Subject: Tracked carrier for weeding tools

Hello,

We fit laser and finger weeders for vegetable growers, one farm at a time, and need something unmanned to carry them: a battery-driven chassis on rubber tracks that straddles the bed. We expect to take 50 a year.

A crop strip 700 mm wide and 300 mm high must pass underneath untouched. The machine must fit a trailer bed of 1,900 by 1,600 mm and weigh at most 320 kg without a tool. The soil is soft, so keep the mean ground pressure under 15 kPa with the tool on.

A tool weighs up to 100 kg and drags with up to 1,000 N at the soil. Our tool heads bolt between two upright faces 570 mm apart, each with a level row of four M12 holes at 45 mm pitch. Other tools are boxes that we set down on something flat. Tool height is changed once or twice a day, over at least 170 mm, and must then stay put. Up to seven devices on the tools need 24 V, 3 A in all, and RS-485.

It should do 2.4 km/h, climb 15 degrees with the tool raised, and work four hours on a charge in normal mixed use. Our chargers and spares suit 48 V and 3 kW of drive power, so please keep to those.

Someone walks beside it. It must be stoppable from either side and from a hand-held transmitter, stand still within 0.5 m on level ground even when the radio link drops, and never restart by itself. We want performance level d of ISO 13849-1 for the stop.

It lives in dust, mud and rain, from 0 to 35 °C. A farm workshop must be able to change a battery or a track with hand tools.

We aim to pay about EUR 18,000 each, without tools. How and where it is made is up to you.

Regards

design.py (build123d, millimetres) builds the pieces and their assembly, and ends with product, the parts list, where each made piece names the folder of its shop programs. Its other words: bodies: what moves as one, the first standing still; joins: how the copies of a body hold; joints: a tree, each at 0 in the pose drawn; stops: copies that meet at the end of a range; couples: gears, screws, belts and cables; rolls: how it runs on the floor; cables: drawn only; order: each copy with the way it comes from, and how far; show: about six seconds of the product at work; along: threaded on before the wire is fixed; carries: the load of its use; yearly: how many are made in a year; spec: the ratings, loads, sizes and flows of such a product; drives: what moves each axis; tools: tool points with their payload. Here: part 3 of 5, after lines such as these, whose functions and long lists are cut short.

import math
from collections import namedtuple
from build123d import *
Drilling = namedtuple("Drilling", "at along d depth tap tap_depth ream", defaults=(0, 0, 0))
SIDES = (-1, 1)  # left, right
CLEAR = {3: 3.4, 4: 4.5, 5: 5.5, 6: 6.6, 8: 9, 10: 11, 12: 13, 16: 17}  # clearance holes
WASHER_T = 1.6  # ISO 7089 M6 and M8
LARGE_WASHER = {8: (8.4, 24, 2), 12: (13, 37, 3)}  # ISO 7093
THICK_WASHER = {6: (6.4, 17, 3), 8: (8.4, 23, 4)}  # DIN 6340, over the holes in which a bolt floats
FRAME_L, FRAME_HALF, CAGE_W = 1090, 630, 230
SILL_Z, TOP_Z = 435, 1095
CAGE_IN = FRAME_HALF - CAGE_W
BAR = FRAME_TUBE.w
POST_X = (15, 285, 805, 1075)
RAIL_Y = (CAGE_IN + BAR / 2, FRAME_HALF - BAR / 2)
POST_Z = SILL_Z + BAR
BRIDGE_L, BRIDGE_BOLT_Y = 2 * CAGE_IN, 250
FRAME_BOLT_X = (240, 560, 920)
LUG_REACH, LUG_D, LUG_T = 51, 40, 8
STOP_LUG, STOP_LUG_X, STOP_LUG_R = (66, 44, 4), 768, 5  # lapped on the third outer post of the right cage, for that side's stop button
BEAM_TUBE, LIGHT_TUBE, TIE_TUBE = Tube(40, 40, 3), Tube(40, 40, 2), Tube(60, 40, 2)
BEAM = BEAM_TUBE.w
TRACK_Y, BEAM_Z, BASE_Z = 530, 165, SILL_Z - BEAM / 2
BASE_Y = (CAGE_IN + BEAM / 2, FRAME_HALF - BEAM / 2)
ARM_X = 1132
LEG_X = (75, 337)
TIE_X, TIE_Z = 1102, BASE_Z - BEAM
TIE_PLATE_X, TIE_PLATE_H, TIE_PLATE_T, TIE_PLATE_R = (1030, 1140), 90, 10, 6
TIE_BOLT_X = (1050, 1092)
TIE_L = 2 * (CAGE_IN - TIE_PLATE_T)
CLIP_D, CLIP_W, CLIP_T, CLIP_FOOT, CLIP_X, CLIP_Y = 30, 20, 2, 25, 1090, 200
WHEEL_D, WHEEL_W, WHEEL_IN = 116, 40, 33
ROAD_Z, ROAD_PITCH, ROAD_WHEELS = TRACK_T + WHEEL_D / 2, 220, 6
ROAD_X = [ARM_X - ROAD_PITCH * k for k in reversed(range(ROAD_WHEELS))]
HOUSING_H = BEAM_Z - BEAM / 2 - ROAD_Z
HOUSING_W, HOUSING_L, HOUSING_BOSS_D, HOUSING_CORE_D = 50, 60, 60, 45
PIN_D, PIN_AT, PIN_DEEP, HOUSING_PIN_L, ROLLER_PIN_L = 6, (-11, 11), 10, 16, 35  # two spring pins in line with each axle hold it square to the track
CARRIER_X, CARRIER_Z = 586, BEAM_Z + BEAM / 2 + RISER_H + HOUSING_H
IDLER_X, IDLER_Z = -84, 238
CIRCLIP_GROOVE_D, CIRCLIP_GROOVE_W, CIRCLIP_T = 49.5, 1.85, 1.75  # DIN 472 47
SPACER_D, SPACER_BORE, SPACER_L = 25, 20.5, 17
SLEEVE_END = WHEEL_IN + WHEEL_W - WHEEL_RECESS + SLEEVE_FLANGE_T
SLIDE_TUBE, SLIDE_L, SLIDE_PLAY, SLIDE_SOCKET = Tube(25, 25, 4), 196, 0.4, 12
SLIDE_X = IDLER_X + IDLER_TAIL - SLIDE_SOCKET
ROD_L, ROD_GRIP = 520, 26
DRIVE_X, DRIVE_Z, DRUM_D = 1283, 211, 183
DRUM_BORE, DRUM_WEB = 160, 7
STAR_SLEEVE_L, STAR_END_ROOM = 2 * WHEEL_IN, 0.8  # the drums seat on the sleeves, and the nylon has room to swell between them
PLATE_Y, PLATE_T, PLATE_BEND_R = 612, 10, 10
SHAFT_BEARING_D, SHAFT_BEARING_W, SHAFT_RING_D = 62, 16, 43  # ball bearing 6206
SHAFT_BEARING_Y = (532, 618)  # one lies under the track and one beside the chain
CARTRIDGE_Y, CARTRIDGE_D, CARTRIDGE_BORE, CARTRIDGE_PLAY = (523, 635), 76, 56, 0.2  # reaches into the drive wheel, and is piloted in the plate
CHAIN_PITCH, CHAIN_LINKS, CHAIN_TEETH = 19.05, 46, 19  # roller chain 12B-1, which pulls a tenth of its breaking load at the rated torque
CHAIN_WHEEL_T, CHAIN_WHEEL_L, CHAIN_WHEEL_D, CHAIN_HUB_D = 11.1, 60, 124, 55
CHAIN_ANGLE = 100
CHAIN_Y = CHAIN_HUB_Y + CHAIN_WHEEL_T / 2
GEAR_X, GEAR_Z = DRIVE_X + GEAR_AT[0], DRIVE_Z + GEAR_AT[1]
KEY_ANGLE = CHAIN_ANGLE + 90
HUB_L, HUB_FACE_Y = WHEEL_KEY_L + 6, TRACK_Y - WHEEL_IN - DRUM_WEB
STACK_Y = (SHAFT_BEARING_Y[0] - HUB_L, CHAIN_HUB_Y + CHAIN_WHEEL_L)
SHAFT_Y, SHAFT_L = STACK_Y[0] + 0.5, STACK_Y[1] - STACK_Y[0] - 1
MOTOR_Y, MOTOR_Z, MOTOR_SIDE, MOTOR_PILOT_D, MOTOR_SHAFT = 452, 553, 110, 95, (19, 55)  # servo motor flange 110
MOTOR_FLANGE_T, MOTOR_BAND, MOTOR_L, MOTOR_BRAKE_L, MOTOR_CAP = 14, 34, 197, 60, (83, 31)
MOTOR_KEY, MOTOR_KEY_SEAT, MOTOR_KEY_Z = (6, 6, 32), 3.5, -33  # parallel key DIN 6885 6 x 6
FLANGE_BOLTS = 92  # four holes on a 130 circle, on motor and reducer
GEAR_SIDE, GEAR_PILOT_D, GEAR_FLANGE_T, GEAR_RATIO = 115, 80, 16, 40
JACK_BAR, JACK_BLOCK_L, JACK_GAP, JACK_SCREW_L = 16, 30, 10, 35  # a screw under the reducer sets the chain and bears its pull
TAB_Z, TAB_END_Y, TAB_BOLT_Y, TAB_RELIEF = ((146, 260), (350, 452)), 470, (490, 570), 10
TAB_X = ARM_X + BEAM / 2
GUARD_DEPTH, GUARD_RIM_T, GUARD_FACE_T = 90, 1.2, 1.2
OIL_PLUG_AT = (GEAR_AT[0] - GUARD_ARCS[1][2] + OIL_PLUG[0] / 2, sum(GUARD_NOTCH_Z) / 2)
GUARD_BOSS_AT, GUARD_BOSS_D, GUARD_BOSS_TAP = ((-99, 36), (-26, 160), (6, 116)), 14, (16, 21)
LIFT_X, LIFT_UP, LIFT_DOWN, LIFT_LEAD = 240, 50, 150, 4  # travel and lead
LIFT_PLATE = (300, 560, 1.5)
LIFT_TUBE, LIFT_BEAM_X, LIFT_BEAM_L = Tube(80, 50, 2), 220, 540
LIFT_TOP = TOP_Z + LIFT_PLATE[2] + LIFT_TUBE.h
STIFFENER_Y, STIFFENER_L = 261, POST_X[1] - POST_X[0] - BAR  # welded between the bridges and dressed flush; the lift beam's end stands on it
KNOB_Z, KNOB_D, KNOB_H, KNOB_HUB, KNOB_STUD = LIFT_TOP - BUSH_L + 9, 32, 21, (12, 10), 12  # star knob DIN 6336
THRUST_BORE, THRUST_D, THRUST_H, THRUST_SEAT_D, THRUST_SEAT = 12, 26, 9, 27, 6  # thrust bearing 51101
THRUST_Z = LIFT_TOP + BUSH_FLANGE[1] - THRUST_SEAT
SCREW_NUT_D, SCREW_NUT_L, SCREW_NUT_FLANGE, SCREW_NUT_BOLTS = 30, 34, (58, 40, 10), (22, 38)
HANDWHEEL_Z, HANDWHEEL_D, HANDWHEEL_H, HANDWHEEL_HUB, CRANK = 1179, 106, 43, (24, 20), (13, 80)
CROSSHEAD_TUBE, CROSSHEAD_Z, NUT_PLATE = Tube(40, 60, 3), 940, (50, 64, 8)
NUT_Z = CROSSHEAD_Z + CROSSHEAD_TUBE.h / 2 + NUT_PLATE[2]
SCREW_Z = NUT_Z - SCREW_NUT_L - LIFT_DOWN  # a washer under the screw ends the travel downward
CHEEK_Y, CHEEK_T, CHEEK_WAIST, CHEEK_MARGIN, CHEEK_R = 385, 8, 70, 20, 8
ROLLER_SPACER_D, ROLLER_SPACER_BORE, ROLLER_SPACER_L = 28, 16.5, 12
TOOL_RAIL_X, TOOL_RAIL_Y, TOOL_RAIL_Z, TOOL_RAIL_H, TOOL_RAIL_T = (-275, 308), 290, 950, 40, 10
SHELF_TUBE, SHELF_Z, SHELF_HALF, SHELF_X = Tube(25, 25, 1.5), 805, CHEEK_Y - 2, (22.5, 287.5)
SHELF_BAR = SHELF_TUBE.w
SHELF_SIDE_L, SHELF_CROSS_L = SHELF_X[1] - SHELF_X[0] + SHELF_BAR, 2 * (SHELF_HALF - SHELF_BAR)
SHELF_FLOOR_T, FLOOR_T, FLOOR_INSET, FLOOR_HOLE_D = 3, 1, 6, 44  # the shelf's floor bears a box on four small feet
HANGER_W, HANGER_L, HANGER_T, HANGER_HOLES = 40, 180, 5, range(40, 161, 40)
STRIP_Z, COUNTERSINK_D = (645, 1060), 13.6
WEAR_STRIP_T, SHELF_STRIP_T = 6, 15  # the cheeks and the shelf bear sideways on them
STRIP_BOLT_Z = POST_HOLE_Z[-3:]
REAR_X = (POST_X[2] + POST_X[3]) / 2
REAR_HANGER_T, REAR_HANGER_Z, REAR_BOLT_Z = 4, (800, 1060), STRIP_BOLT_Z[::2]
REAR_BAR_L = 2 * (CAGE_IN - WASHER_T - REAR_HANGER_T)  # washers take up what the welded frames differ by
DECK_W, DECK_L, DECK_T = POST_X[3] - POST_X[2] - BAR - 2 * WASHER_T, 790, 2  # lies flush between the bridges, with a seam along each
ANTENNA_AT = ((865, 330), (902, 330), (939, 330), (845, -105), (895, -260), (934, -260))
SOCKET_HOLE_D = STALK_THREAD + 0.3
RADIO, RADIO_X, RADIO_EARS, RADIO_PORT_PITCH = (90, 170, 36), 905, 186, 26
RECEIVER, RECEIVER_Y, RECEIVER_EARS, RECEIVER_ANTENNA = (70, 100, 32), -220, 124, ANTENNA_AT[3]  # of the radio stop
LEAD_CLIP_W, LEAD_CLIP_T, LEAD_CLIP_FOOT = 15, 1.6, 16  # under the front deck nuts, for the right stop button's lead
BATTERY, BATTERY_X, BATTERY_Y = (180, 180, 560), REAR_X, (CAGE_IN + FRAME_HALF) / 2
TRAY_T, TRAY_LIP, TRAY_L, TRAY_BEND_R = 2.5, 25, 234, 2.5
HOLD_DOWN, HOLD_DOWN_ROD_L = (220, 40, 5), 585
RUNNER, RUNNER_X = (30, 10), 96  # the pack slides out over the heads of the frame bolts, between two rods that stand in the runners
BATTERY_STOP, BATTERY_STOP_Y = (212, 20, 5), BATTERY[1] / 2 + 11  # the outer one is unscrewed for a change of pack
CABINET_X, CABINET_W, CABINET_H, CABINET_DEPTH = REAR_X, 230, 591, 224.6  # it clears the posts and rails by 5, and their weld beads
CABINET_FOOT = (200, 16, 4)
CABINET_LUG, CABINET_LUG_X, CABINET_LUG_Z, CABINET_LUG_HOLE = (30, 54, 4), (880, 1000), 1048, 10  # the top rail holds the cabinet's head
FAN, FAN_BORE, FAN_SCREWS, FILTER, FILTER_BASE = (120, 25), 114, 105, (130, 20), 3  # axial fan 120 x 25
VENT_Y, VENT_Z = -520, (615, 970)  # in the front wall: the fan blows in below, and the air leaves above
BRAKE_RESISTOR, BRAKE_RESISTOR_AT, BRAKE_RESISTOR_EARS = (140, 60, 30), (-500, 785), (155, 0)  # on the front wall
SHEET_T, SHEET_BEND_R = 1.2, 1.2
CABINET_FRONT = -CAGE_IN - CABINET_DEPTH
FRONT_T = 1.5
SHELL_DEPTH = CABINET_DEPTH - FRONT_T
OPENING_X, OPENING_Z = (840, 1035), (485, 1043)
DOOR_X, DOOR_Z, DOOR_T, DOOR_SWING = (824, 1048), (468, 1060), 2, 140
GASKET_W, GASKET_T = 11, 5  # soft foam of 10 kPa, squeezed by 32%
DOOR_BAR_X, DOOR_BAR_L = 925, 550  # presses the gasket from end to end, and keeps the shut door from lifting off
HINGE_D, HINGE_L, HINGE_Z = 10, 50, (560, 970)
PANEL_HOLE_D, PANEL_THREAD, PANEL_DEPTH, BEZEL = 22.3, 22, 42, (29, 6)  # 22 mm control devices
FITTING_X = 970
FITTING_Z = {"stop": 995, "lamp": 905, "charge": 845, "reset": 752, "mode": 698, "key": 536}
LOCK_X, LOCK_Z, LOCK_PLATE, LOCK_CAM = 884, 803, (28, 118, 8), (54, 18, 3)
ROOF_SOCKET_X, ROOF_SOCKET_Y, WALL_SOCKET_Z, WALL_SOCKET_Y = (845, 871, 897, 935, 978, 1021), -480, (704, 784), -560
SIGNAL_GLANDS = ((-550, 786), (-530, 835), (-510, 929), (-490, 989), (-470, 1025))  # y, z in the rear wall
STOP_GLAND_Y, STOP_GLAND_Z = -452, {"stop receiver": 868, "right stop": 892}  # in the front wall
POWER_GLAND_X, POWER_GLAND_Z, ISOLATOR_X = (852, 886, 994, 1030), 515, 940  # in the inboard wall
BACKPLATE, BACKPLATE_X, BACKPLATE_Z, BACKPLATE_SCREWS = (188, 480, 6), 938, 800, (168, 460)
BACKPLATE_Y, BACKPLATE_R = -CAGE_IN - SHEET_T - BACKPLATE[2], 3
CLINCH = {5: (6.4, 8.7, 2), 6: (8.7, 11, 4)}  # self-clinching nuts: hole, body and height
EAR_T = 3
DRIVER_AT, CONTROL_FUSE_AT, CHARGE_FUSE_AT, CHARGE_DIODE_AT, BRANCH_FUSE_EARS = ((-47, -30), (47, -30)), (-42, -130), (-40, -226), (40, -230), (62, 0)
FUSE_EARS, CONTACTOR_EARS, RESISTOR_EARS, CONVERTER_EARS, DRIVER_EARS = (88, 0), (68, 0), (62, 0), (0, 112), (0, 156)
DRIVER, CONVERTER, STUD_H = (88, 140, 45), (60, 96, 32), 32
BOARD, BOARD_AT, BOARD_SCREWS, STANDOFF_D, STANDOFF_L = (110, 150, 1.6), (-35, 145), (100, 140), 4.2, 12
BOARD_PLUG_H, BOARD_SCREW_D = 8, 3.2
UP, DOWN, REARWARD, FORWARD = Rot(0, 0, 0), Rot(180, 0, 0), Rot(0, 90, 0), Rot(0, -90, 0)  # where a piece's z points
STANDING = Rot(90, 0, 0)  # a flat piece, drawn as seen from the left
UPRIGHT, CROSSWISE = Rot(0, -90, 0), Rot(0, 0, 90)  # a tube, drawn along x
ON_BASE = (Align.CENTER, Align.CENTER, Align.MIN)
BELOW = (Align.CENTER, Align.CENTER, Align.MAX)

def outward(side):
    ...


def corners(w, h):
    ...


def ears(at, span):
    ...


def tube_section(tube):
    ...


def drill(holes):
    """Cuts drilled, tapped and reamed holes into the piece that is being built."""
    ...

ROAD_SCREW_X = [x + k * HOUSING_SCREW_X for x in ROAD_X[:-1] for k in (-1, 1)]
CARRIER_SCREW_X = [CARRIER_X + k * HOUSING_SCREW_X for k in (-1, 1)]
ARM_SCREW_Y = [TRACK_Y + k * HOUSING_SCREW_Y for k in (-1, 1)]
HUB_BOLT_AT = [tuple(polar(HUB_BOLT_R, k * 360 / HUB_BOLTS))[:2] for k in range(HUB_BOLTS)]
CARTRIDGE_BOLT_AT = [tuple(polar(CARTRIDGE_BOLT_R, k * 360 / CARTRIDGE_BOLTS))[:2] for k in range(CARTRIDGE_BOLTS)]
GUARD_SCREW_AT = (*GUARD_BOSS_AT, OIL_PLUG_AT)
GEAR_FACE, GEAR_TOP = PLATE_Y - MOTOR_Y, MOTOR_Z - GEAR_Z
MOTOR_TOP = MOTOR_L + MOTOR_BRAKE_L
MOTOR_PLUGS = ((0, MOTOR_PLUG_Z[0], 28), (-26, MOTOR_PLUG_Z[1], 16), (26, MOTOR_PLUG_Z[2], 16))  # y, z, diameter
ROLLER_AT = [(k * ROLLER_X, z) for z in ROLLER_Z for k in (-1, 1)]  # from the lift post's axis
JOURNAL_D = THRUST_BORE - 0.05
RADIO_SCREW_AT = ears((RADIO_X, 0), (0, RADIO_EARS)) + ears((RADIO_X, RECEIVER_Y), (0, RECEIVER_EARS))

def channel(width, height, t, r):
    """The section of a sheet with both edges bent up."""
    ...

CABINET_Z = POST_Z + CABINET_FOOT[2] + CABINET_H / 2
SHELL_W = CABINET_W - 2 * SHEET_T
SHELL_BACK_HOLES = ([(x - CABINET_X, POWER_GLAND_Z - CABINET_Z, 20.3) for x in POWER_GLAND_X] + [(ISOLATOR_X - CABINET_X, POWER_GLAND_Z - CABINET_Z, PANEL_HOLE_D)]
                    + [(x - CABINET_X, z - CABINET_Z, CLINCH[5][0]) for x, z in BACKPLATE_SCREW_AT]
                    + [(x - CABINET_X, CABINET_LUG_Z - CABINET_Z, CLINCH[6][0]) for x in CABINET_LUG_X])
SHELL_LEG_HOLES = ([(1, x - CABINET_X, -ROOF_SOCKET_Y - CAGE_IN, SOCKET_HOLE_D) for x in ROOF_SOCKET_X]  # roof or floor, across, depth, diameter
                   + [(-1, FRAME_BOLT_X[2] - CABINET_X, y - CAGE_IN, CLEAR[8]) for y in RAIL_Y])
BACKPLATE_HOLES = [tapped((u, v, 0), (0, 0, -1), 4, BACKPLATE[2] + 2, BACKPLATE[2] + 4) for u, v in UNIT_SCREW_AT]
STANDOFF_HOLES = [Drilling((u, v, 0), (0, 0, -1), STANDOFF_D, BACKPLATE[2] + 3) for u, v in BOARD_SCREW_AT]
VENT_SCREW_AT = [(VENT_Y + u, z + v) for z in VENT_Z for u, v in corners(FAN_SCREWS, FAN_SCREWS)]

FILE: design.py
BRAKE_RESISTOR_SCREW_AT = ears(BRAKE_RESISTOR_AT, BRAKE_RESISTOR_EARS[::-1])


def window(xs, zs, r=2, grow=0, mode=Mode.ADD):
    """A rectangle of the cabinet's front, given by its edges."""
    with Locations((sum(xs) / 2 - CABINET_X, sum(zs) / 2 - CABINET_Z)):
        RectangleRounded(xs[1] - xs[0] + 2 * grow, zs[1] - zs[0] + 2 * grow, r, mode=mode)


def make_cabinet_shell():
    with BuildPart() as shell:
        extrude(CROSSWISE * channel(CABINET_H, SHELL_DEPTH, SHEET_T, SHEET_BEND_R), SHELL_W / 2, both=True)
        drill([Drilling((x, y, 0), (0, 0, 1), d, SHEET_T) for x, y, d in SHELL_BACK_HOLES])
        drill([Drilling((x, k * CABINET_H / 2, depth), (0, -k, 0), d, SHEET_T) for k, x, depth, d in SHELL_LEG_HOLES])
    return shell.part


def cabinet_wall(holes):
    with BuildPart() as wall:
        with BuildSketch():
            RectangleRounded(SHELL_DEPTH, CABINET_H, SHEET_BEND_R, align=(Align.MIN, Align.CENTER))
            for d, places in holes.items():
                with Locations(*[(-y - CAGE_IN, z - CABINET_Z) for y, z in places]):
                    Circle(d / 2, mode=Mode.SUBTRACT)
        extrude(amount=SHEET_T / 2, both=True)
    return wall.part


def make_cabinet_front_wall():
    return cabinet_wall({SOCKET_HOLE_D: [(WALL_SOCKET_Y, z) for z in WALL_SOCKET_Z] + [(STOP_GLAND_Y, z) for z in STOP_GLAND_Z.values()],
                         FAN_BORE: [(VENT_Y, z) for z in VENT_Z], CLEAR[4]: VENT_SCREW_AT + BRAKE_RESISTOR_SCREW_AT})


def make_cabinet_rear_wall():
    return cabinet_wall({SOCKET_HOLE_D: SIGNAL_GLANDS})


def make_cabinet_foot():
    with BuildPart() as foot:
        with BuildSketch():
            RectangleRounded(*CABINET_FOOT[:2], 2)
            with Locations((FRAME_BOLT_X[2] - CABINET_X, 0)):
                Circle(CLEAR[8] / 2, mode=Mode.SUBTRACT)
        extrude(amount=CABINET_FOOT[2])
    return foot.part


def make_vent_filter():
    side, high = FILTER
    with BuildPart() as vent:  # x is up; the mat behind the louvres is left out
        with BuildSketch():
            RectangleRounded(side, side, 6)
        extrude(amount=high)
        chamfer(vent.faces().sort_by(Axis.Z)[-1].edges(), 2)
        Cylinder(FAN_BORE / 2, high / 2, align=ON_BASE, mode=Mode.SUBTRACT)
        with Locations(*[Pos(x, 0, 0.75 * high) * Rot(0, -40, 0) for x in range(-40, 41, 10)]):  # louvres that shed the rain
            Box(5, 90, high, mode=Mode.SUBTRACT)
        with Locations(*[(u, v, high) for u, v in corners(FAN_SCREWS, FAN_SCREWS)]):
            CounterBoreHole(CLEAR[4] / 2, 4, high - FILTER_BASE)
    return vent.part


def make_fan():
    side, deep = FAN
    with BuildPart() as fan:  # the impeller is drawn in one with its frame
        with BuildSketch():
            RectangleRounded(side, side, 6)
            Circle(FAN_BORE / 2, mode=Mode.SUBTRACT)
            Circle(side / 5)
            with GridLocations(FAN_SCREWS, FAN_SCREWS, 2, 2):
                Circle(CLEAR[4] / 2, mode=Mode.SUBTRACT)
        extrude(amount=deep)
        with Locations(*[Rot(0, 0, k * 360 / 7) * Pos(side / 3, 0, deep / 2) * Rot(45, 0, 0) for k in range(7)]):
            Box(0.3 * side, deep, 1.5)
    return fan.part


def make_door_frame():
    with BuildPart() as frame:
        with BuildSketch():
            RectangleRounded(CABINET_W, CABINET_H, 1)
            window(OPENING_X, OPENING_Z, mode=Mode.SUBTRACT)
        extrude(amount=FRONT_T)
    return frame.part


def make_door():
    with BuildPart() as door:
        with BuildSketch():
            window(DOOR_X, DOOR_Z)
            with Locations((LOCK_X - CABINET_X, LOCK_Z - CABINET_Z), *[(FITTING_X - CABINET_X, z - CABINET_Z) for z in FITTING_Z.values()]):
                Circle(PANEL_HOLE_D / 2, mode=Mode.SUBTRACT)
        extrude(amount=DOOR_T)
    return door.part


def make_door_bar():
    with BuildPart() as bar:
        extrude(tube_section(SHELF_TUBE), DOOR_BAR_L)
    return bar.part


def make_door_gasket():
    with BuildPart() as gasket:
        with BuildSketch():
            window(OPENING_X, OPENING_Z, 8, GASKET_W + 1)
            window(OPENING_X, OPENING_Z, 3, 1, Mode.SUBTRACT)
        extrude(amount=GASKET_T)
    return gasket.part


def make_backplate():
    with BuildPart() as plate:
        with BuildSketch():
            RectangleRounded(*BACKPLATE[:2], BACKPLATE_R)
            with GridLocations(*BACKPLATE_SCREWS, 2, 2):
                Circle(CLEAR[5] / 2, mode=Mode.SUBTRACT)
        extrude(amount=-BACKPLATE[2])
        drill(BACKPLATE_HOLES + STANDOFF_HOLES)
    return plate.part


def make_controller_board():
    with BuildPart() as board:
        with BuildSketch():
            Rectangle(*BOARD[:2])
            with GridLocations(*BOARD_SCREWS, 2, 2):
                Circle(BOARD_SCREW_D / 2, mode=Mode.SUBTRACT)
        extrude(amount=BOARD[2])
    return board.part


def hinge_barrel(way):
    with Locations((0, 0, way * HINGE_L / 4)):
        Cylinder(HINGE_D / 2, HINGE_L / 2)


def make_hinge_pin_half():
    with BuildPart() as half:
        hinge_barrel(-1)
        fillet(half.faces().sort_by(Axis.Z)[0].edges(), 3.6)
        Cylinder(3, 16, align=ON_BASE)
        chamfer(half.faces().sort_by(Axis.Z)[-1].edges(), 0.9)
    return half.part


def make_hinge_socket_half():
    with BuildPart() as half:
        hinge_barrel(1)
        fillet(half.faces().sort_by(Axis.Z)[-1].edges(), 3.6)
        Cylinder(3.1, 18, align=ON_BASE, mode=Mode.SUBTRACT)
    return half.part


LOCK_BARREL = FRAME_HALF + CABINET_FRONT + FRONT_T  # the cam lies this far behind the door's face
LOCK_SCREW_Z = LOCK_PLATE[2] + 4


def make_lock_plate():
    with BuildPart() as plate:
        with BuildSketch():
            with Locations((0, (LOCK_PLATE[0] - LOCK_PLATE[1]) / 2)):
                SlotOverall(LOCK_PLATE[1], LOCK_PLATE[0], rotation=90)
        extrude(amount=LOCK_PLATE[2])
        fillet(plate.faces().sort_by(Axis.Z)[-1].edges(), 3)
        Cylinder(PANEL_THREAD / 2, LOCK_BARREL - 0.2, align=BELOW)
        Hole(7.05)
    return plate.part


def make_lock_handle():
    with BuildPart() as handle:
        with BuildSketch(Plane.XY.offset(LOCK_PLATE[2])):
            with Locations((0, (LOCK_PLATE[0] - LOCK_PLATE[1]) / 2)):
                SlotOverall(LOCK_PLATE[1] - 8, LOCK_PLATE[0] - 8, rotation=90)
        extrude(amount=10)
        fillet(handle.faces().sort_by(Axis.Z)[-1].edges(), 4)
        with Locations((0, 0, LOCK_PLATE[2])):
            Cylinder(7, LOCK_PLATE[2] + LOCK_BARREL, align=BELOW)
        with Locations((0, 0, -LOCK_BARREL)):  # square for the cam's boss
            Box(8.1, 8.1, 20, mode=Mode.SUBTRACT)
        with Locations((0, 0, LOCK_PLATE[2] + 10)):
            CounterBoreHole(CLEAR[4] / 2, 3.8, LOCK_PLATE[2] + 10 - LOCK_SCREW_Z)
    return handle.part


def make_lock_cam():
    with BuildPart() as cam:
        with BuildSketch():
            with Locations(((LOCK_CAM[1] / 2 - LOCK_CAM[0]) / 2, 0)):
                RectangleRounded(LOCK_CAM[0] + LOCK_CAM[1] / 2, LOCK_CAM[1], 5)
        extrude(amount=-LOCK_CAM[2])
        with BuildSketch(Plane.YZ.offset(-LOCK_CAM[1])):  # ramps that draw the door onto its gasket
            for k in (-1, 1):
                Polygon(*[(k * 2, 0), (k * LOCK_CAM[1] / 2, -2.4), (k * LOCK_CAM[1] / 2, 0)][::k], align=None)
        extrude(amount=-LOCK_CAM[0], mode=Mode.SUBTRACT)
        Box(8, 8, 9, align=ON_BASE)
        Hole(2)
    return cam.part


def panel_barrel(bezel=BEZEL, pocket=0):
    """Bezel, M22 barrel and contact body of a 22 mm control device; the panel's face is z = 0."""
    Cylinder(bezel[0] / 2, bezel[1], align=ON_BASE)
    Cylinder(PANEL_THREAD / 2, 14, align=BELOW)
    Cylinder(PANEL_THREAD / 2 - 1, PANEL_DEPTH, align=BELOW)
    if pocket:
        with Locations((0, 0, bezel[1])):
            Hole(9.1, pocket)


def make_switch_body():
    with BuildPart() as body:
        panel_barrel(pocket=14)
        chamfer(body.faces().sort_by(Axis.Z)[-1].outer_wire().edges(), 1.5)
    return body.part

def make_stop_head():
    with BuildPart() as head:
        with Locations((0, 0, BEZEL[1] + 5)):
            Cylinder(16, 15, align=ON_BASE)
            fillet(head.faces().sort_by(Axis.Z)[-1].edges(), 7)
            Cylinder(9, 14, align=BELOW)
    return head.part


def make_reset_button():
    with BuildPart() as button:
        with Locations((0, 0, BEZEL[1] + 1)):
            Cylinder(9, 12, align=BELOW)
        fillet(button.faces().sort_by(Axis.Z)[-1].edges(), 0.8)
    return button.part


def make_switch_knob():
    with BuildPart() as knob:
        with Locations((0, 0, BEZEL[1] + 1)):
            Cylinder(9, 15, align=BELOW)
        with BuildSketch(Plane.XY.offset(BEZEL[1] + 1)):
            SlotOverall(20, 7, rotation=90)
        extrude(amount=18)
        fillet(knob.faces().sort_by(Axis.Z)[-1].edges(), 2)
    return knob.part


def make_switch_key():
    with BuildPart() as key:
        with Locations((0, 0, BEZEL[1] + 1)):
            Cylinder(9, 15, align=BELOW)
        with BuildSketch(Plane.YZ):  # the key's bow, and the spare key that hangs from it
            with Locations((0, BEZEL[1] + 12)):
                RectangleRounded(20, 26, 6)
            with Locations((-30, BEZEL[1] + 19)):
                SlotOverall(50, 9)
        extrude(amount=1.5, both=True)
    return key.part


def make_signal_lamp():
    with BuildPart() as lamp:
        panel_barrel((BEZEL[0] - 3, 2 * BEZEL[1]))
        fillet(lamp.faces().sort_by(Axis.Z)[-1].edges(), 5)
    return lamp.part


def make_charge_socket():
    side, high = 30, 12
    with BuildPart() as socket:
        Box(side, side, high, align=ON_BASE)
        fillet(socket.edges().filter_by(Axis.Z), 3)
        panel_barrel((PANEL_THREAD, high), pocket=10)
        with Locations(Pos(0, 1 - side / 2, high - 2) * Rot(110, 0, 0) * Pos(0, 19, 0)):  # the flap hangs open
            Cylinder(21, 3)
    return socket.part


def make_isolator_body():
    with BuildPart() as body:  # goes in from behind the wall, whose outer face is z = 0
        with Locations((0, 0, -SHEET_T)):
            Box(46, 46, 40, align=BELOW)
            fillet(body.edges().filter_by(Axis.Z), 8)
            Cylinder(PANEL_THREAD / 2, 18, align=ON_BASE)
        with Locations((0, 0, 18 - SHEET_T)):
            Hole(9.1, 14)
        with Locations((-12, 0, -SHEET_T - 40), (12, 0, -SHEET_T - 40)):
            Cylinder(5, 12, align=BELOW)
    return body.part


def make_gland(thread, across, high, bore):
    with BuildPart() as gland:
        with BuildSketch():
            RegularPolygon(across / 2, 6, major_radius=False)
        extrude(amount=0.6 * high)
        Cylinder(0.48 * across, high, align=ON_BASE)
        fillet(gland.faces().sort_by(Axis.Z)[-1].edges(), 0.18 * across)
        Cylinder(thread / 2, 8, align=BELOW)
        Hole(bore / 2)
    return gland.part


def mounting_ears(span, width):
    """A foot with a screw hole at each end."""
    with Locations(Rot(0, 0, 90 if span[1] else 0)):
        Box(max(span) + 10, width, EAR_T, align=ON_BASE)
    with Locations(*ears((0, 0), span)):
        Hole(CLEAR[4] / 2)


def studs(places, high, d=8):
    with Locations(*places):
        Cylinder(d / 2 + 3, high - 6, align=ON_BASE)
        Cylinder(d / 2, high, align=ON_BASE)


FUSE_STUDS, BUS_STUDS, CONTACTOR_STUDS, RESISTOR_STUDS = [(-28, 0), (28, 0)], [(-28, 0), (0, 0), (28, 0)], [(-13, -6), (13, -6)], [(-18, 0), (18, 0)]
BRANCH_FUSE_STUDS, BRANCH_FUSE_H = [(-15, 0), (15, 0)], 22
COIL_AT, CONTACTOR_H, RESISTOR_H = (0, 15), 70, 24
DRIVER_PORTS = {"plus": (-30, -55), "minus": (-8, -55), "motor": (24, -55), "encoder": (22, 55), "bus": (-4, 55), "chopper": (-28, 55)}
CONVERTER_PORTS = {"plus": (-14, -38), "minus": (14, -38), "out": (0, 38)}
PORT_H = 10


def make_fuse():
    with BuildPart() as fuse:
        mounting_ears(FUSE_EARS, 26)
        Box(76, 26, 16, align=ON_BASE)
        studs(FUSE_STUDS, STUD_H)
        Box(34, 20, 26, align=ON_BASE)
    return fuse.part


def make_branch_fuse():
    with BuildPart() as fuse:
        mounting_ears(BRANCH_FUSE_EARS, 16)
        Box(48, 16, 12, align=ON_BASE)
        studs(BRANCH_FUSE_STUDS, BRANCH_FUSE_H, 5)
        Box(16, 12, 18, align=ON_BASE)
    return fuse.part


def make_bus_bar():
    with BuildPart() as bar:
        mounting_ears(FUSE_EARS, 22)
        Box(76, 22, 20, align=ON_BASE)
        studs(BUS_STUDS, STUD_H)
    return bar.part


def make_contactor():
    with BuildPart() as contactor:
        mounting_ears(CONTACTOR_EARS, 20)
        Cylinder(27, CONTACTOR_H - 12, align=ON_BASE)
        studs(CONTACTOR_STUDS, CONTACTOR_H)
        with Locations(COIL_AT):
            Box(12, 8, CONTACTOR_H - 4, align=ON_BASE)
    return contactor.part


def make_resistor():
    with BuildPart() as resistor:
        mounting_ears(RESISTOR_EARS, 16)
        Box(50, 16, 16, align=ON_BASE)
        studs(RESISTOR_STUDS, RESISTOR_H, 3)
    return resistor.part


def make_brake_resistor():
    with BuildPart() as resistor:
        Box(*BRAKE_RESISTOR, align=ON_BASE)
        chamfer(resistor.edges().filter_by(Axis.X).group_by(Axis.Z)[-1], 4)
        mounting_ears(BRAKE_RESISTOR_EARS, 40)
    return resistor.part


def finned_case(size, span, ports):
    """An aluminium case with fins across its middle and a terminal block at each port."""
    mounting_ears(span, size[0] - 20)
    Box(*size, align=ON_BASE)
    with Locations((0, 0, size[2])):
        with GridLocations(8, 0, int(size[0] // 8) - 1, 1):
            Box(4, size[1] - 50, 12, mode=Mode.SUBTRACT)
    with Locations(*[(u, v, size[2]) for u, v in ports.values()]):
        Box(18, 14, PORT_H, align=ON_BASE)


def make_driver():
    with BuildPart() as driver:
        finned_case(DRIVER, DRIVER_EARS, DRIVER_PORTS)
    return driver.part


def make_converter():
    with BuildPart() as converter:
        finned_case(CONVERTER, CONVERTER_EARS, CONVERTER_PORTS)
    return converter.part


# ---------------------------------------------------------------- Fasteners

CAP_HEAD = {3: (5.5, 2.5), 4: (7, 3), 5: (8.5, 4), 6: (10, 5), 8: (13, 6), 10: (16, 8)}  # ISO 4762: head, key
ACROSS_FLATS = {4: 7, 6: 10, 8: 13, 10: 16, 12: 18, 16: 24}
BOLT_HEAD_H = {6: 4, 8: 5.3, 10: 6.4, 12: 7.5}  # ISO 4017
NUT_H = {4: 3.2, 6: 5.2, 8: 6.8, 10: 8.4, 12: 10.8, 16: 14.8}  # ISO 4032
LOCK_NUT_H = {4: 5, 6: 7, 8: 9.2, 10: 11.4, 12: 14.4}  # ISO 7040
THIN_NUT_H = 8  # ISO 4035 M16


def hexagon(across, z=0):
    with BuildSketch(Plane.XY.offset(z)) as outline:
        RegularPolygon(across / 2, 6, major_radius=False)
    return outline.sketch


def make_cap_screw(d, length):
    with BuildPart() as screw:
        Cylinder(CAP_HEAD[d][0] / 2, d, align=ON_BASE)
        Cylinder(d / 2, length, align=BELOW)
        extrude(hexagon(CAP_HEAD[d][1], d), -0.55 * d, mode=Mode.SUBTRACT)
    return screw.part


def make_button_screw(d, length):
    with BuildPart() as screw:  # ISO 7380
        Cone(0.875 * d, 0.45 * d, 0.55 * d, align=ON_BASE)
        Cylinder(d / 2, length, align=BELOW)
        extrude(hexagon(0.625 * d, 0.55 * d), -0.35 * d, mode=Mode.SUBTRACT)
    return screw.part


def make_countersunk_screw(d, length):
    with BuildPart() as screw:  # ISO 10642
        Cone(d / 2, 1.12 * d, 0.62 * d, align=BELOW)
        Cylinder(d / 2, length, align=BELOW)
        extrude(hexagon(2 * d / 3), -0.4 * d, mode=Mode.SUBTRACT)
    return screw.part


def make_bolt(d, length):
    with BuildPart() as bolt:
        extrude(hexagon(ACROSS_FLATS[d]), BOLT_HEAD_H[d])
        Cylinder(d / 2, length, align=BELOW)
    return bolt.part


def make_stud(d, length):
    with BuildPart() as stud:
        Cylinder(d / 2, length, align=BELOW)
    return stud.part


def make_nut(d, across, high):
    with BuildPart() as nut:
        extrude(hexagon(across), high)
        Hole(d / 2)
    return nut.part


def make_lock_nut(d):
    with BuildPart() as nut:
        extrude(hexagon(ACROSS_FLATS[d]), NUT_H[d])
        Cylinder(0.47 * ACROSS_FLATS[d], LOCK_NUT_H[d], align=ON_BASE)
        Hole(d / 2)
    return nut.part


def make_ring(bore, d, high):
    with BuildPart() as ring:
        Cylinder(d / 2, high, align=ON_BASE)
        Hole(bore / 2)
    return ring.part


def make_clinch_nut(d):
    hole, body, high = CLINCH[d]
    with BuildPart() as nut:
        Cylinder(body / 2, high, align=ON_BASE)
        Cylinder(hole / 2, 0.9, align=BELOW)
        Hole(d / 2)
    return nut.part


# ---------------------------------------------------------------- Places: the left side comes first in every list

def facing(way):
    """A flat piece stood on edge, its z along the given way of y."""
    return Rot(0, 0, 90 + 90 * way) * STANDING


def across(side):
    return Rot(0, 0, 90 * side)


def on_axis(centre, side, y, angle=0):
    """On a cross shaft, z outward, with the key at the angle as seen from the left."""
    return Pos(centre[0], side * y, centre[1]) * outward(side) * Rot(0, 0, -side * angle)


def on_door(x, z, depth=0):
    return Pos(x, depth - FRAME_HALF, z) * STANDING


def on_backplate(at, high=0):
    return Pos(BACKPLATE_X + at[0], BACKPLATE_Y - high, BACKPLATE_Z + at[1]) * STANDING


def sunk(places, depth):
    """The far side of a wall, looking away from it: where the nut of a screw sits."""
    return [at * Pos(0, 0, -depth) * DOWN for at in places]


def raised(places, high):
    return [at * Pos(0, 0, high) for at in places]


def both_ends(places, z=0, turn=UP):
    return [at * end * Pos(0, 0, z) * turn for at in places for end in (UP, DOWN)]


RAILS = [side * y for side in SIDES for y in RAIL_Y]
RAIL_Z = (SILL_Z + BAR / 2, TOP_Z - BAR / 2)
BEAM_TOP, BEAM_UNDER, BASE_UNDER = BEAM_Z + BEAM / 2, BEAM_Z - BEAM / 2, BASE_Z - BEAM / 2
SEAM = 0.5  # between a gusset and the housing beside it
PLACES = {
    "Sill rail": [Pos(0, y, RAIL_Z[0]) for y in RAILS],
    "Top rail": [Pos(0, y, RAIL_Z[1]) for y in RAILS],
    "Post": [Pos(x, y, POST_Z) * UPRIGHT for y in RAILS for x in POST_X if (x, abs(y)) != (POST_X[1], RAIL_Y[0])],
    "Lift post": [Pos(POST_X[1], side * RAIL_Y[0], POST_Z) * UPRIGHT for side in SIDES],
    "Frame tie": [Pos(x, side * (CAGE_IN + BAR), z) * across(side) for z in RAIL_Z for side in SIDES for x in POST_X],
    "Bridge tube": [Pos(x, -CAGE_IN, RAIL_Z[1]) * CROSSWISE for x in POST_X[:2]],
    "Deck bridge": [Pos(x, -CAGE_IN, RAIL_Z[1]) * CROSSWISE for x in POST_X[2:]],
    "Top link lug": [Pos(0, LUG_T / 2, RAIL_Z[1]) * STANDING],
    "Cabinet lug": [Pos(x, -CAGE_IN, CABINET_LUG_Z) * facing(1) for x in CABINET_LUG_X],
    "Stop switch lug": [Pos(STOP_LUG_X, FRAME_HALF, FITTING_Z["stop"]) * facing(1)],
    "Frame bolt": ([Pos(x, y, POST_Z) for x in FRAME_BOLT_X[:2] for y in RAILS]
                   + [Pos(FRAME_BOLT_X[2], y, POST_Z + (CABINET_FOOT[2] + SHEET_T if y < 0 else TRAY_T)) for y in RAILS]),
    "Frame washer": [Pos(x, y, BASE_UNDER) * DOWN for x in FRAME_BOLT_X for y in RAILS],
    "Frame sleeve": [Pos(x, y, POST_Z) for y in RAILS for x in FRAME_BOLT_X] + [Pos(x, side * BRIDGE_BOLT_Y, TOP_Z) for x in POST_X[:2] for side in SIDES],
    "Rail sleeve": [Pos(x, y, SILL_Z) for y in RAILS for x in FRAME_BOLT_X] + [Pos(CLIP_X + CLIP_FOOT, side * CLIP_Y, BASE_UNDER) for side in SIDES],
    "Track beam": [Pos(0, side * TRACK_Y, BEAM_Z) for side in SIDES],
    "Beam sleeve": [Pos(x, side * TRACK_Y, BEAM_TOP) for side in SIDES for x in ROAD_SCREW_X],
    "Beam plug": [Pos(0, side * TRACK_Y, BEAM_Z) * FORWARD for side in SIDES],
    "Inner base rail": [Pos(0, side * BASE_Y[0], BASE_Z) * (UP if side < 0 else DOWN) for side in SIDES],
    "Outer base rail": [Pos(0, side * BASE_Y[1], BASE_Z) * (DOWN if side < 0 else UP) for side in SIDES],
    "Base tie": [Pos(x, side * (CAGE_IN + BEAM), BASE_Z) * across(side) for side in SIDES for x in LEG_X],
    "Leg": [Pos(x, side * BASE_Y[0], BEAM_TOP) * UPRIGHT for side in SIDES for x in (*LEG_X, ARM_X)],
    "Front arm": [Pos(x, side * CAGE_IN, BEAM_Z) * across(side) for side in SIDES for x in LEG_X],
    "Lower rear arm": [Pos(ARM_X, side * CAGE_IN, BEAM_Z) * across(side) for side in SIDES],
    "Upper rear arm": [Pos(ARM_X, side * CAGE_IN, BASE_Z) * across(side) for side in SIDES],
    "Mast socket": [Pos(ARM_X, side * BASE_Y[1], SILL_Z) * UPRIGHT for side in SIDES],
    "Slide guide": [Pos(LEG_X[0], side * TRACK_Y, BEAM_TOP) * UPRIGHT for side in SIDES],
    "Rod post": [Pos(LEG_X[1], side * TRACK_Y, BEAM_TOP) * UPRIGHT for side in SIDES],
    "Rod sleeve": [Pos(LEG_X[1] + BEAM / 2, side * TRACK_Y, IDLER_Z) * REARWARD for side in SIDES],
    "Gusset": [at for side in SIDES for at in (*[Pos(x + BEAM / 2, side * BASE_Y[0], BASE_UNDER) * facing(-1) for x in LEG_X],
                                               Pos(ROAD_X[0] + HOUSING_W / 2 + SEAM, side * TRACK_Y, BEAM_UNDER) * facing(-1),
                                               Pos(ROAD_X[-1] - HOUSING_W / 2 - SEAM, side * TRACK_Y, BEAM_UNDER) * facing(1))],
    "Rear tie": [Pos(TIE_X, -TIE_L / 2, TIE_Z) * CROSSWISE],
    "Tie plate": [Pos(TIE_PLATE_X[0], side * (CAGE_IN - TIE_PLATE_T / 2), SILL_Z) * STANDING for side in SIDES],
    "Tie bolt": [Pos(x, side * (CAGE_IN - TIE_PLATE_T), BASE_Z) * outward(-side) for side in SIDES for x in TIE_BOLT_X],
    "Cable clip": [Pos(CLIP_X, side * CLIP_Y, BASE_UNDER) for side in SIDES],
    "Clip screw": [Pos(CLIP_X + CLIP_FOOT, side * CLIP_Y, BASE_UNDER + CLIP_T) for side in SIDES],
}
PLACES["Tie nut"] = sunk(PLACES["Tie bolt"], TIE_PLATE_T + BEAM)
PLACES["Frame nut"] = raised(PLACES["Frame washer"], THICK_WASHER[8][2])
PLACES["Clip washer"] = sunk(PLACES["Clip screw"], CLIP_T + TIE_TUBE.h)
PLACES["Clip nut"] = raised(PLACES["Clip washer"], THICK_WASHER[8][2])

# Eight twin wheels a side: six road wheels, the carrier roller and the idler
TWINS = [at for side in SIDES for at in (*[Pos(x, side * TRACK_Y, ROAD_Z) * STANDING for x in ROAD_X],
                                         Pos(CARRIER_X, side * TRACK_Y, CARRIER_Z) * STANDING * DOWN,
                                         Pos(IDLER_X, side * TRACK_Y, IDLER_Z) * STANDING * Rot(0, 0, -90))]
TWIN_NAMES = [*[f"road wheel {k + 1}" for k in range(ROAD_WHEELS)], "carrier roller", "idler"]
IDLERS = TWINS[len(TWIN_NAMES) - 1::len(TWIN_NAMES)]
ROD_POST_X = (LEG_X[1] - BEAM / 2, LEG_X[1] + BEAM / 2)
PLACES |= {
    "Wheel housing": [at for k, at in enumerate(TWINS) if TWIN_NAMES[k % len(TWIN_NAMES)] != "idler"],
    "Idler housing": IDLERS,
    "Circlip": both_ends(TWINS, SPACER_L / 2 - CIRCLIP_T),
    "Bearing outer ring": both_ends(TWINS, SPACER_L / 2),
    "Bearing inner ring": both_ends(TWINS, SPACER_L / 2),
    "Bearing spacer": TWINS,
    "Shaft seal": both_ends(TWINS, HOUSING_L / 2, DOWN),
    "Axle": TWINS,
    "Wheel sleeve": both_ends(TWINS),
    "Wheel": both_ends(TWINS, WHEEL_IN),
    "Axle nut": both_ends(TWINS, SLEEVE_END),
    "Beam screw": PLACES["Beam sleeve"],
    "Housing screw": [Pos(ARM_X, side * y, BEAM_UNDER + BEAM_TUBE.wall) for side in SIDES for y in ARM_SCREW_Y],
    "Roller riser": [Pos(CARRIER_X, side * TRACK_Y, BEAM_TOP) for side in SIDES],
    "Roller screw": [Pos(x, side * TRACK_Y, BEAM_TOP - BEAM_TUBE.wall) * DOWN for side in SIDES for x in CARRIER_SCREW_X],
    "Idler slide": [Pos(SLIDE_X, side * TRACK_Y, IDLER_Z) for side in SIDES],
    "Tension rod": [Pos(SLIDE_X - ROD_GRIP + ROD_L, side * TRACK_Y, IDLER_Z) * REARWARD for side in SIDES],
    "Slide nut": [Pos(SLIDE_X + SLIDE_L, side * TRACK_Y, IDLER_Z) * REARWARD for side in SIDES],
    "Adjusting nut": [Pos(ROD_POST_X[0], side * TRACK_Y, IDLER_Z) * FORWARD for side in SIDES],
    "Tension lock nut": [Pos(ROD_POST_X[1], side * TRACK_Y, IDLER_Z) * REARWARD for side in SIDES],
    "Rubber track": [Pos(0, side * TRACK_Y, 0) * STANDING for side in SIDES],
}
PLACES["Hole plug"] = raised(PLACES["Housing screw"], BEAM - BEAM_TUBE.wall)
PLACES["Housing pin"], PLACES["Roller pin"] = ([at * Pos(0, HOUSING_H - PIN_DEEP, u) * STANDING for at, name in zip(TWINS, 2 * TWIN_NAMES) if kind in name for u in PIN_AT]
                                               for kind in ("road wheel", "carrier roller"))

SPROCKET, GEAR = (DRIVE_X, DRIVE_Z), (GEAR_X, GEAR_Z)
GEAR_KEY_ANGLE = KEY_ANGLE - 180 / CHAIN_TEETH
PLATE_OUT = PLATE_Y + PLATE_T
DRIVE_WHEELS = [on_axis(SPROCKET, side, TRACK_Y, KEY_ANGLE) for side in SIDES]
REDUCERS = [Pos(GEAR_X, side * MOTOR_Y, GEAR_Z) * across(side) for side in SIDES]
MOTORS = raised(REDUCERS, GEAR_TOP)
SHAFT_BEARINGS = [on_axis(SPROCKET, side, y) for side in SIDES for y in SHAFT_BEARING_Y]
PLACES |= {
    "Left drive plate": [Pos(DRIVE_X, -PLATE_Y, DRIVE_Z) * STANDING],
    "Right drive plate": [Pos(DRIVE_X, PLATE_Y, DRIVE_Z) * STANDING],
    "Plate bolt": [Pos(TAB_X - BEAM, side * y, z) * FORWARD for side in SIDES for z in (BEAM_Z, BASE_Z) for y in TAB_BOLT_Y],  # drawn out forward, with the drive on
    "Jack block": [Pos(GEAR_X, side * (PLATE_Y - JACK_BAR / 2), GEAR_Z - GEAR_SIDE / 2 - JACK_GAP - JACK_BAR) for side in SIDES],
    "Jack screw": [Pos(GEAR_X, side * (PLATE_Y - JACK_BAR / 2), GEAR_Z - GEAR_SIDE / 2 - JACK_SCREW_L) * DOWN for side in SIDES],
    "Bearing cartridge": [on_axis(SPROCKET, side, PLATE_Y) for side in SIDES],
    "Cartridge bolt": [on_axis(SPROCKET, side, PLATE_OUT) * Pos(u, v) for side in SIDES for u, v in CARTRIDGE_BOLT_AT],
    "Shaft bearing outer ring": SHAFT_BEARINGS,
    "Shaft bearing inner ring": SHAFT_BEARINGS,
    "Hub seal": [on_axis(SPROCKET, side, CARTRIDGE_Y[0]) for side in SIDES],
    "Shaft spacer": raised(SHAFT_BEARINGS[1::2], SHAFT_BEARING_W),
    "Drive shaft": [on_axis(SPROCKET, side, SHAFT_Y, KEY_ANGLE) for side in SIDES],
    "Wheel key": [on_axis(SPROCKET, side, STACK_Y[0] + HUB_L / 2, KEY_ANGLE) for side in SIDES],
    "Track sprocket": DRIVE_WHEELS,
    "Sprocket sleeve": [at * Pos(u, v, STAR_SLEEVE_L / 2) for at in DRIVE_WHEELS for u, v in HUB_BOLT_AT],
    "Drive hub": [on_axis(SPROCKET, side, HUB_FACE_Y, KEY_ANGLE) for side in SIDES],
    "Drive drum": both_ends(DRIVE_WHEELS, WHEEL_IN),
    "Chain wheel": [at for side in SIDES for at in (on_axis(SPROCKET, side, CHAIN_Y, KEY_ANGLE), on_axis(GEAR, side, CHAIN_Y, GEAR_KEY_ANGLE))],
    "End washer": [at for side in SIDES for at in (on_axis(SPROCKET, side, STACK_Y[0], KEY_ANGLE) * DOWN, on_axis(SPROCKET, side, STACK_Y[1]),
                                                   on_axis(GEAR, side, STACK_Y[1]))],
    "Chain": [Pos(DRIVE_X, side * CHAIN_Y, DRIVE_Z) * STANDING * Rot(0, 0, CHAIN_ANGLE) for side in SIDES],
    "Reducer case": REDUCERS,
    "Reducer input": REDUCERS,
    "Reducer output": [on_axis(GEAR, side, MOTOR_Y, GEAR_KEY_ANGLE) for side in SIDES],
    "Reducer washer": [on_axis(GEAR, side, PLATE_OUT) * Pos(u, v) for side in SIDES for u, v in corners(FLANGE_BOLTS, FLANGE_BOLTS)],
    "Motor case": MOTORS,
    "Motor rotor": MOTORS,
    "Motor key": raised(MOTORS, MOTOR_KEY_Z),
    "Motor brake": raised(MOTORS, MOTOR_L),
    "Motor encoder": raised(MOTORS, MOTOR_TOP),
    "Motor cap": raised(MOTORS, MOTOR_TOP),
    "Motor power plug": [at * Pos(-MOTOR_SIDE / 2, *MOTOR_PLUGS[0][:2]) for at in MOTORS],
    "Motor signal plug": [at * Pos(-MOTOR_SIDE / 2, y, z) for at in MOTORS for y, z, _ in MOTOR_PLUGS[1:]],
    "Motor screw": [at * Pos(u, v, MOTOR_FLANGE_T) for at in MOTORS for u, v in corners(FLANGE_BOLTS, FLANGE_BOLTS)],
    "Guard rim": [Pos(DRIVE_X, side * (PLATE_OUT + GUARD_DEPTH / 2), DRIVE_Z) * STANDING for side in SIDES],
    "Guard face": [Pos(DRIVE_X, side * (PLATE_OUT + GUARD_DEPTH + GUARD_FACE_T / 2), DRIVE_Z) * STANDING for side in SIDES],
    "Oil plug": [on_axis((DRIVE_X + OIL_PLUG_AT[0], DRIVE_Z + OIL_PLUG_AT[1]), side, PLATE_OUT) for side in SIDES],
    "Guard boss": [on_axis((DRIVE_X + u, DRIVE_Z + v), side, PLATE_OUT) for side in SIDES for u, v in GUARD_BOSS_AT],
}
PLACES |= {
    "Plate nut": sunk(PLACES["Plate bolt"], PLATE_T + BEAM),
    "Hub bolt": raised(PLACES["Sprocket sleeve"], DRUM_WEB),
    "Chain wheel key": raised(PLACES["Chain wheel"], (CHAIN_WHEEL_L - CHAIN_WHEEL_T) / 2),
    "End bolt": raised(PLACES["End washer"], LARGE_WASHER[12][2]),
    "Reducer screw": raised(PLACES["Reducer washer"], WASHER_T),
    "Arm sleeve": [at for k in (0, 1) for at in raised(PLACES["Tie bolt"][2 * k:2 * k + 2], -TIE_PLATE_T) + PLACES["Plate bolt"][4 * k:4 * k + 4]],
    "Guard washer": [on_axis((DRIVE_X + u, DRIVE_Z + v), side, PLATE_Y) * DOWN for side in SIDES for u, v in GUARD_SCREW_AT],
}
PLACES["Guard screw"] = raised(PLACES["Guard washer"], WASHER_T)

HANGER_Y = TOOL_RAIL_Y + (TOOL_RAIL_T + HANGER_T) / 2
SHELF_MID = SHELF_Z + SHELF_BAR / 2
PLACES |= {
    "Lift plate": [Pos(0, 0, TOP_Z)],
    "Lift beam": [Pos(LIFT_BEAM_X, -LIFT_BEAM_L / 2, LIFT_TOP - LIFT_TUBE.h / 2) * CROSSWISE],
    "Lift stiffener": [Pos((POST_X[0] + POST_X[1] - STIFFENER_L) / 2, side * STIFFENER_Y, RAIL_Z[1]) for side in SIDES],
    "Top screw": [Pos(x, side * BRIDGE_BOLT_Y, TOP_Z + LIFT_PLATE[2]) for x in POST_X[:2] for side in SIDES],
    "Top nut": [Pos(x, side * BRIDGE_BOLT_Y, TOP_Z - BAR) * DOWN for x in POST_X[:2] for side in SIDES],
    "Bush sleeve": [Pos(LIFT_X, 0, LIFT_TOP)],
    "Screw bush": [Pos(LIFT_X, 0, LIFT_TOP)],
    "Lift lock knob": [Pos(LIFT_X - JOURNAL_D / 2 - KNOB_STUD, 0, KNOB_Z) * FORWARD],
    "Thrust bearing race": [Pos(LIFT_X, 0, THRUST_Z)],
    "Thrust bearing washer": [Pos(LIFT_X, 0, THRUST_Z)],
    "Thrust nut": [Pos(LIFT_X, 0, THRUST_Z + THRUST_H)],
    "Lead screw": [Pos(LIFT_X, 0, SCREW_Z)],
    "Lead nut": [Pos(LIFT_X, 0, NUT_Z)],
    "Lead nut screw": [Pos(LIFT_X + u, v, NUT_Z + SCREW_NUT_FLANGE[2]) for u, v in corners(*SCREW_NUT_BOLTS)],
    "Handwheel": [Pos(LIFT_X, 0, HANDWHEEL_Z)],
    "Handwheel washer": [Pos(LIFT_X, 0, HANDWHEEL_Z + HANDWHEEL_HUB[1])],
    "Handwheel nut": [Pos(LIFT_X, 0, HANDWHEEL_Z + HANDWHEEL_HUB[1] + WASHER_T)],
    "Stop washer": [Pos(LIFT_X, 0, SCREW_Z) * DOWN],
    "Stop bolt": [Pos(LIFT_X, 0, SCREW_Z - LARGE_WASHER[8][2]) * DOWN],
    "Crosshead": [Pos(LIFT_X, -CHEEK_Y, CROSSHEAD_Z) * CROSSWISE],
    "Nut plate": [Pos(LIFT_X, 0, NUT_Z)],
    "Roller cheek": [Pos(POST_X[1], side * (CHEEK_Y + CHEEK_T / 2), CROSSHEAD_Z) * STANDING for side in SIDES],
    "Roller spacer": [on_axis((POST_X[1] + u, z), side, CHEEK_Y + CHEEK_T) for side in SIDES for u, z in ROLLER_AT],
    "Tool rail": [Pos(0, side * TOOL_RAIL_Y, TOOL_RAIL_Z) * STANDING for side in SIDES],
    "Shelf side bar": [Pos(SHELF_X[0] - SHELF_BAR / 2, side * (SHELF_HALF - SHELF_BAR / 2), SHELF_MID) for side in SIDES],
    "Shelf cross bar": [Pos(x, -SHELF_CROSS_L / 2, SHELF_MID) * CROSSWISE for x in SHELF_X],
    "Shelf floor": [Pos(0, 0, SHELF_Z - SHELF_FLOOR_T)],
    "Hanger": [Pos(x, side * HANGER_Y, SHELF_Z + SHELF_BAR) * STANDING for side in SIDES for x in SHELF_X],
    "Hanger bolt": [on_axis((x, TOOL_RAIL_Z), side, HANGER_Y + HANGER_T / 2) for side in SIDES for x in SHELF_X],
    "Wear strip": [Pos(POST_X[1], side * CAGE_IN, STRIP_Z[0]) * facing(-side) for side in SIDES],
    "Shelf strip": [Pos(POST_X[0], side * CAGE_IN, STRIP_Z[0]) * facing(-side) for side in SIDES],
    "Strip nut": [on_axis((x, z), side, CAGE_IN + BAR) for x in POST_X[:2] for side in SIDES for z in STRIP_BOLT_Z],
}
PLACES["Hanger nut"] = sunk(PLACES["Hanger bolt"], HANGER_T + TOOL_RAIL_T)
STRIP_NUTS, HEAD_SUNK = len(SIDES) * len(STRIP_BOLT_Z), (COUNTERSINK_D - 2.24 * 6) / 2
PLACES["Shelf strip screw"] = sunk(PLACES["Strip nut"][:STRIP_NUTS], BAR + SHELF_STRIP_T - HEAD_SUNK)
PLACES["Strip screw"] = sunk(PLACES["Strip nut"][STRIP_NUTS:], BAR + WEAR_STRIP_T - HEAD_SUNK)
PLACES["Roller stud"] = PLACES["Lift roller"] = raised(PLACES["Roller spacer"], ROLLER_SPACER_L)
PLACES["Roller nut"] = sunk(PLACES["Roller spacer"], CHEEK_T)

TRAY_TOP = POST_Z + TRAY_T
BATTERY_Z = TRAY_TOP + RUNNER[1]

PLACES |= {
    "Rear bar": [Pos(x, -REAR_BAR_L / 2, SHELF_MID) * CROSSWISE for x in POST_X[2:]],
    "Rear hanger": [Pos(x, side * (CAGE_IN - WASHER_T - REAR_HANGER_T / 2), REAR_HANGER_Z[0]) * STANDING for side in SIDES for x in POST_X[2:]],
    "Rear floor": [Pos(REAR_X, 0, SHELF_Z - FLOOR_T)],
    "Rear shelf nut": [on_axis((x, z), side, CAGE_IN + BAR) for side in SIDES for x in POST_X[2:] for z in REAR_BOLT_Z],
    "Radio": [Pos(RADIO_X, 0, SHELF_Z)],
    "Stop receiver": [Pos(RADIO_X, RECEIVER_Y, SHELF_Z)],
    "Radio screw": [Pos(x, y, SHELF_Z + EAR_T) for x, y in RADIO_SCREW_AT],
    "Deck": [Pos(REAR_X, 0, TOP_Z) * DOWN],
    "Deck screw": [Pos(x + k * BAR / 2, side * BRIDGE_BOLT_Y, RAIL_Z[1]) * (REARWARD if k > 0 else FORWARD) for x, k in zip(POST_X[2:], (-1, 1)) for side in SIDES],
    "Antenna base": [Pos(x, y, TOP_Z) for x, y in ANTENNA_AT],
    "Battery tray": [Pos(BATTERY_X, BATTERY_Y, POST_Z)],
    "Battery runner": [Pos(BATTERY_X + k * RUNNER_X, BATTERY_Y, TRAY_TOP) for k in (-1, 1)],
    "Battery stop": [Pos(BATTERY_X, BATTERY_Y + k * BATTERY_STOP_Y, BATTERY_Z) for k in (-1, 1)],
    "Battery": [Pos(BATTERY_X, BATTERY_Y, BATTERY_Z)],
    "Hold-down bar": [Pos(BATTERY_X, BATTERY_Y, BATTERY_Z + BATTERY[2])],
    "Hold-down rod": [Pos(BATTERY_X + k * RUNNER_X, BATTERY_Y, TRAY_TOP + 1 + HOLD_DOWN_ROD_L) for k in (-1, 1)],
    "Hold-down nut": [Pos(BATTERY_X + k * RUNNER_X, BATTERY_Y, BATTERY_Z + BATTERY[2] + HOLD_DOWN[2]) for k in (-1, 1)],
}
PLACES["Rear shelf washer"] = sunk(PLACES["Rear shelf nut"], BAR)
PLACES["Rear shelf screw"] = raised(PLACES["Rear shelf washer"], WASHER_T + REAR_HANGER_T)
PLACES["Deck washer"] = sunk(PLACES["Deck screw"], BAR)
DECK_SEATS = raised(PLACES["Deck washer"], WASHER_T + DECK_T)
PLACES["Lead clip"] = [at * Pos(-LEAD_CLIP_FOOT, 0) for at in DECK_SEATS[:len(SIDES)]]
PLACES["Deck nut"] = raised(DECK_SEATS[:len(SIDES)], LEAD_CLIP_T) + DECK_SEATS[len(SIDES):]
PLACES["Radio nut"] = sunk(PLACES["Radio screw"], EAR_T + FLOOR_T)
PLACES["Antenna whip"] = PLACES["Antenna base"]
PLACES["Battery stop screw"] = [at * Pos(k * RUNNER_X, 0, BATTERY_STOP[2]) for at in PLACES["Battery stop"] for k in (-1, 1)]

CABINET = Pos(CABINET_X, -CAGE_IN, CABINET_Z) * STANDING
CABINET_TOP, CABINET_WALL_X = CABINET_Z + CABINET_H / 2, CABINET_X - CABINET_W / 2
BOARD_HIGH = STANDOFF_L - BACKPLATE[2]
ISOLATOR = Pos(ISOLATOR_X, -CAGE_IN, POWER_GLAND_Z) * facing(1)
FITTINGS = {name: on_door(FITTING_X, z) for name, z in FITTING_Z.items()}
RIGHT_STOP = PLACES["Stop switch lug"][0] * Pos(0, 0, STOP_LUG[2])
PLACES |= {
    "Cabinet shell": [CABINET],
    "Cabinet front wall": [CABINET * Pos((SHEET_T - CABINET_W) / 2, 0, 0) * FORWARD],
    "Cabinet rear wall": [CABINET * Pos((CABINET_W - SHEET_T) / 2, 0, 0) * FORWARD],
    "Door frame": raised([CABINET], SHELL_DEPTH),
    "Cabinet foot": [Pos(CABINET_X, -y, POST_Z) for y in RAIL_Y],
    "Lug nut": sunk(PLACES["Cabinet lug"], SHEET_T),
    "Lug washer": raised(PLACES["Cabinet lug"], CABINET_LUG[2]),
    "Lug screw": raised(PLACES["Cabinet lug"], CABINET_LUG[2] + THICK_WASHER[6][2]),
    "Vent filter": [Pos(CABINET_WALL_X, VENT_Y, z) * FORWARD for z in VENT_Z],
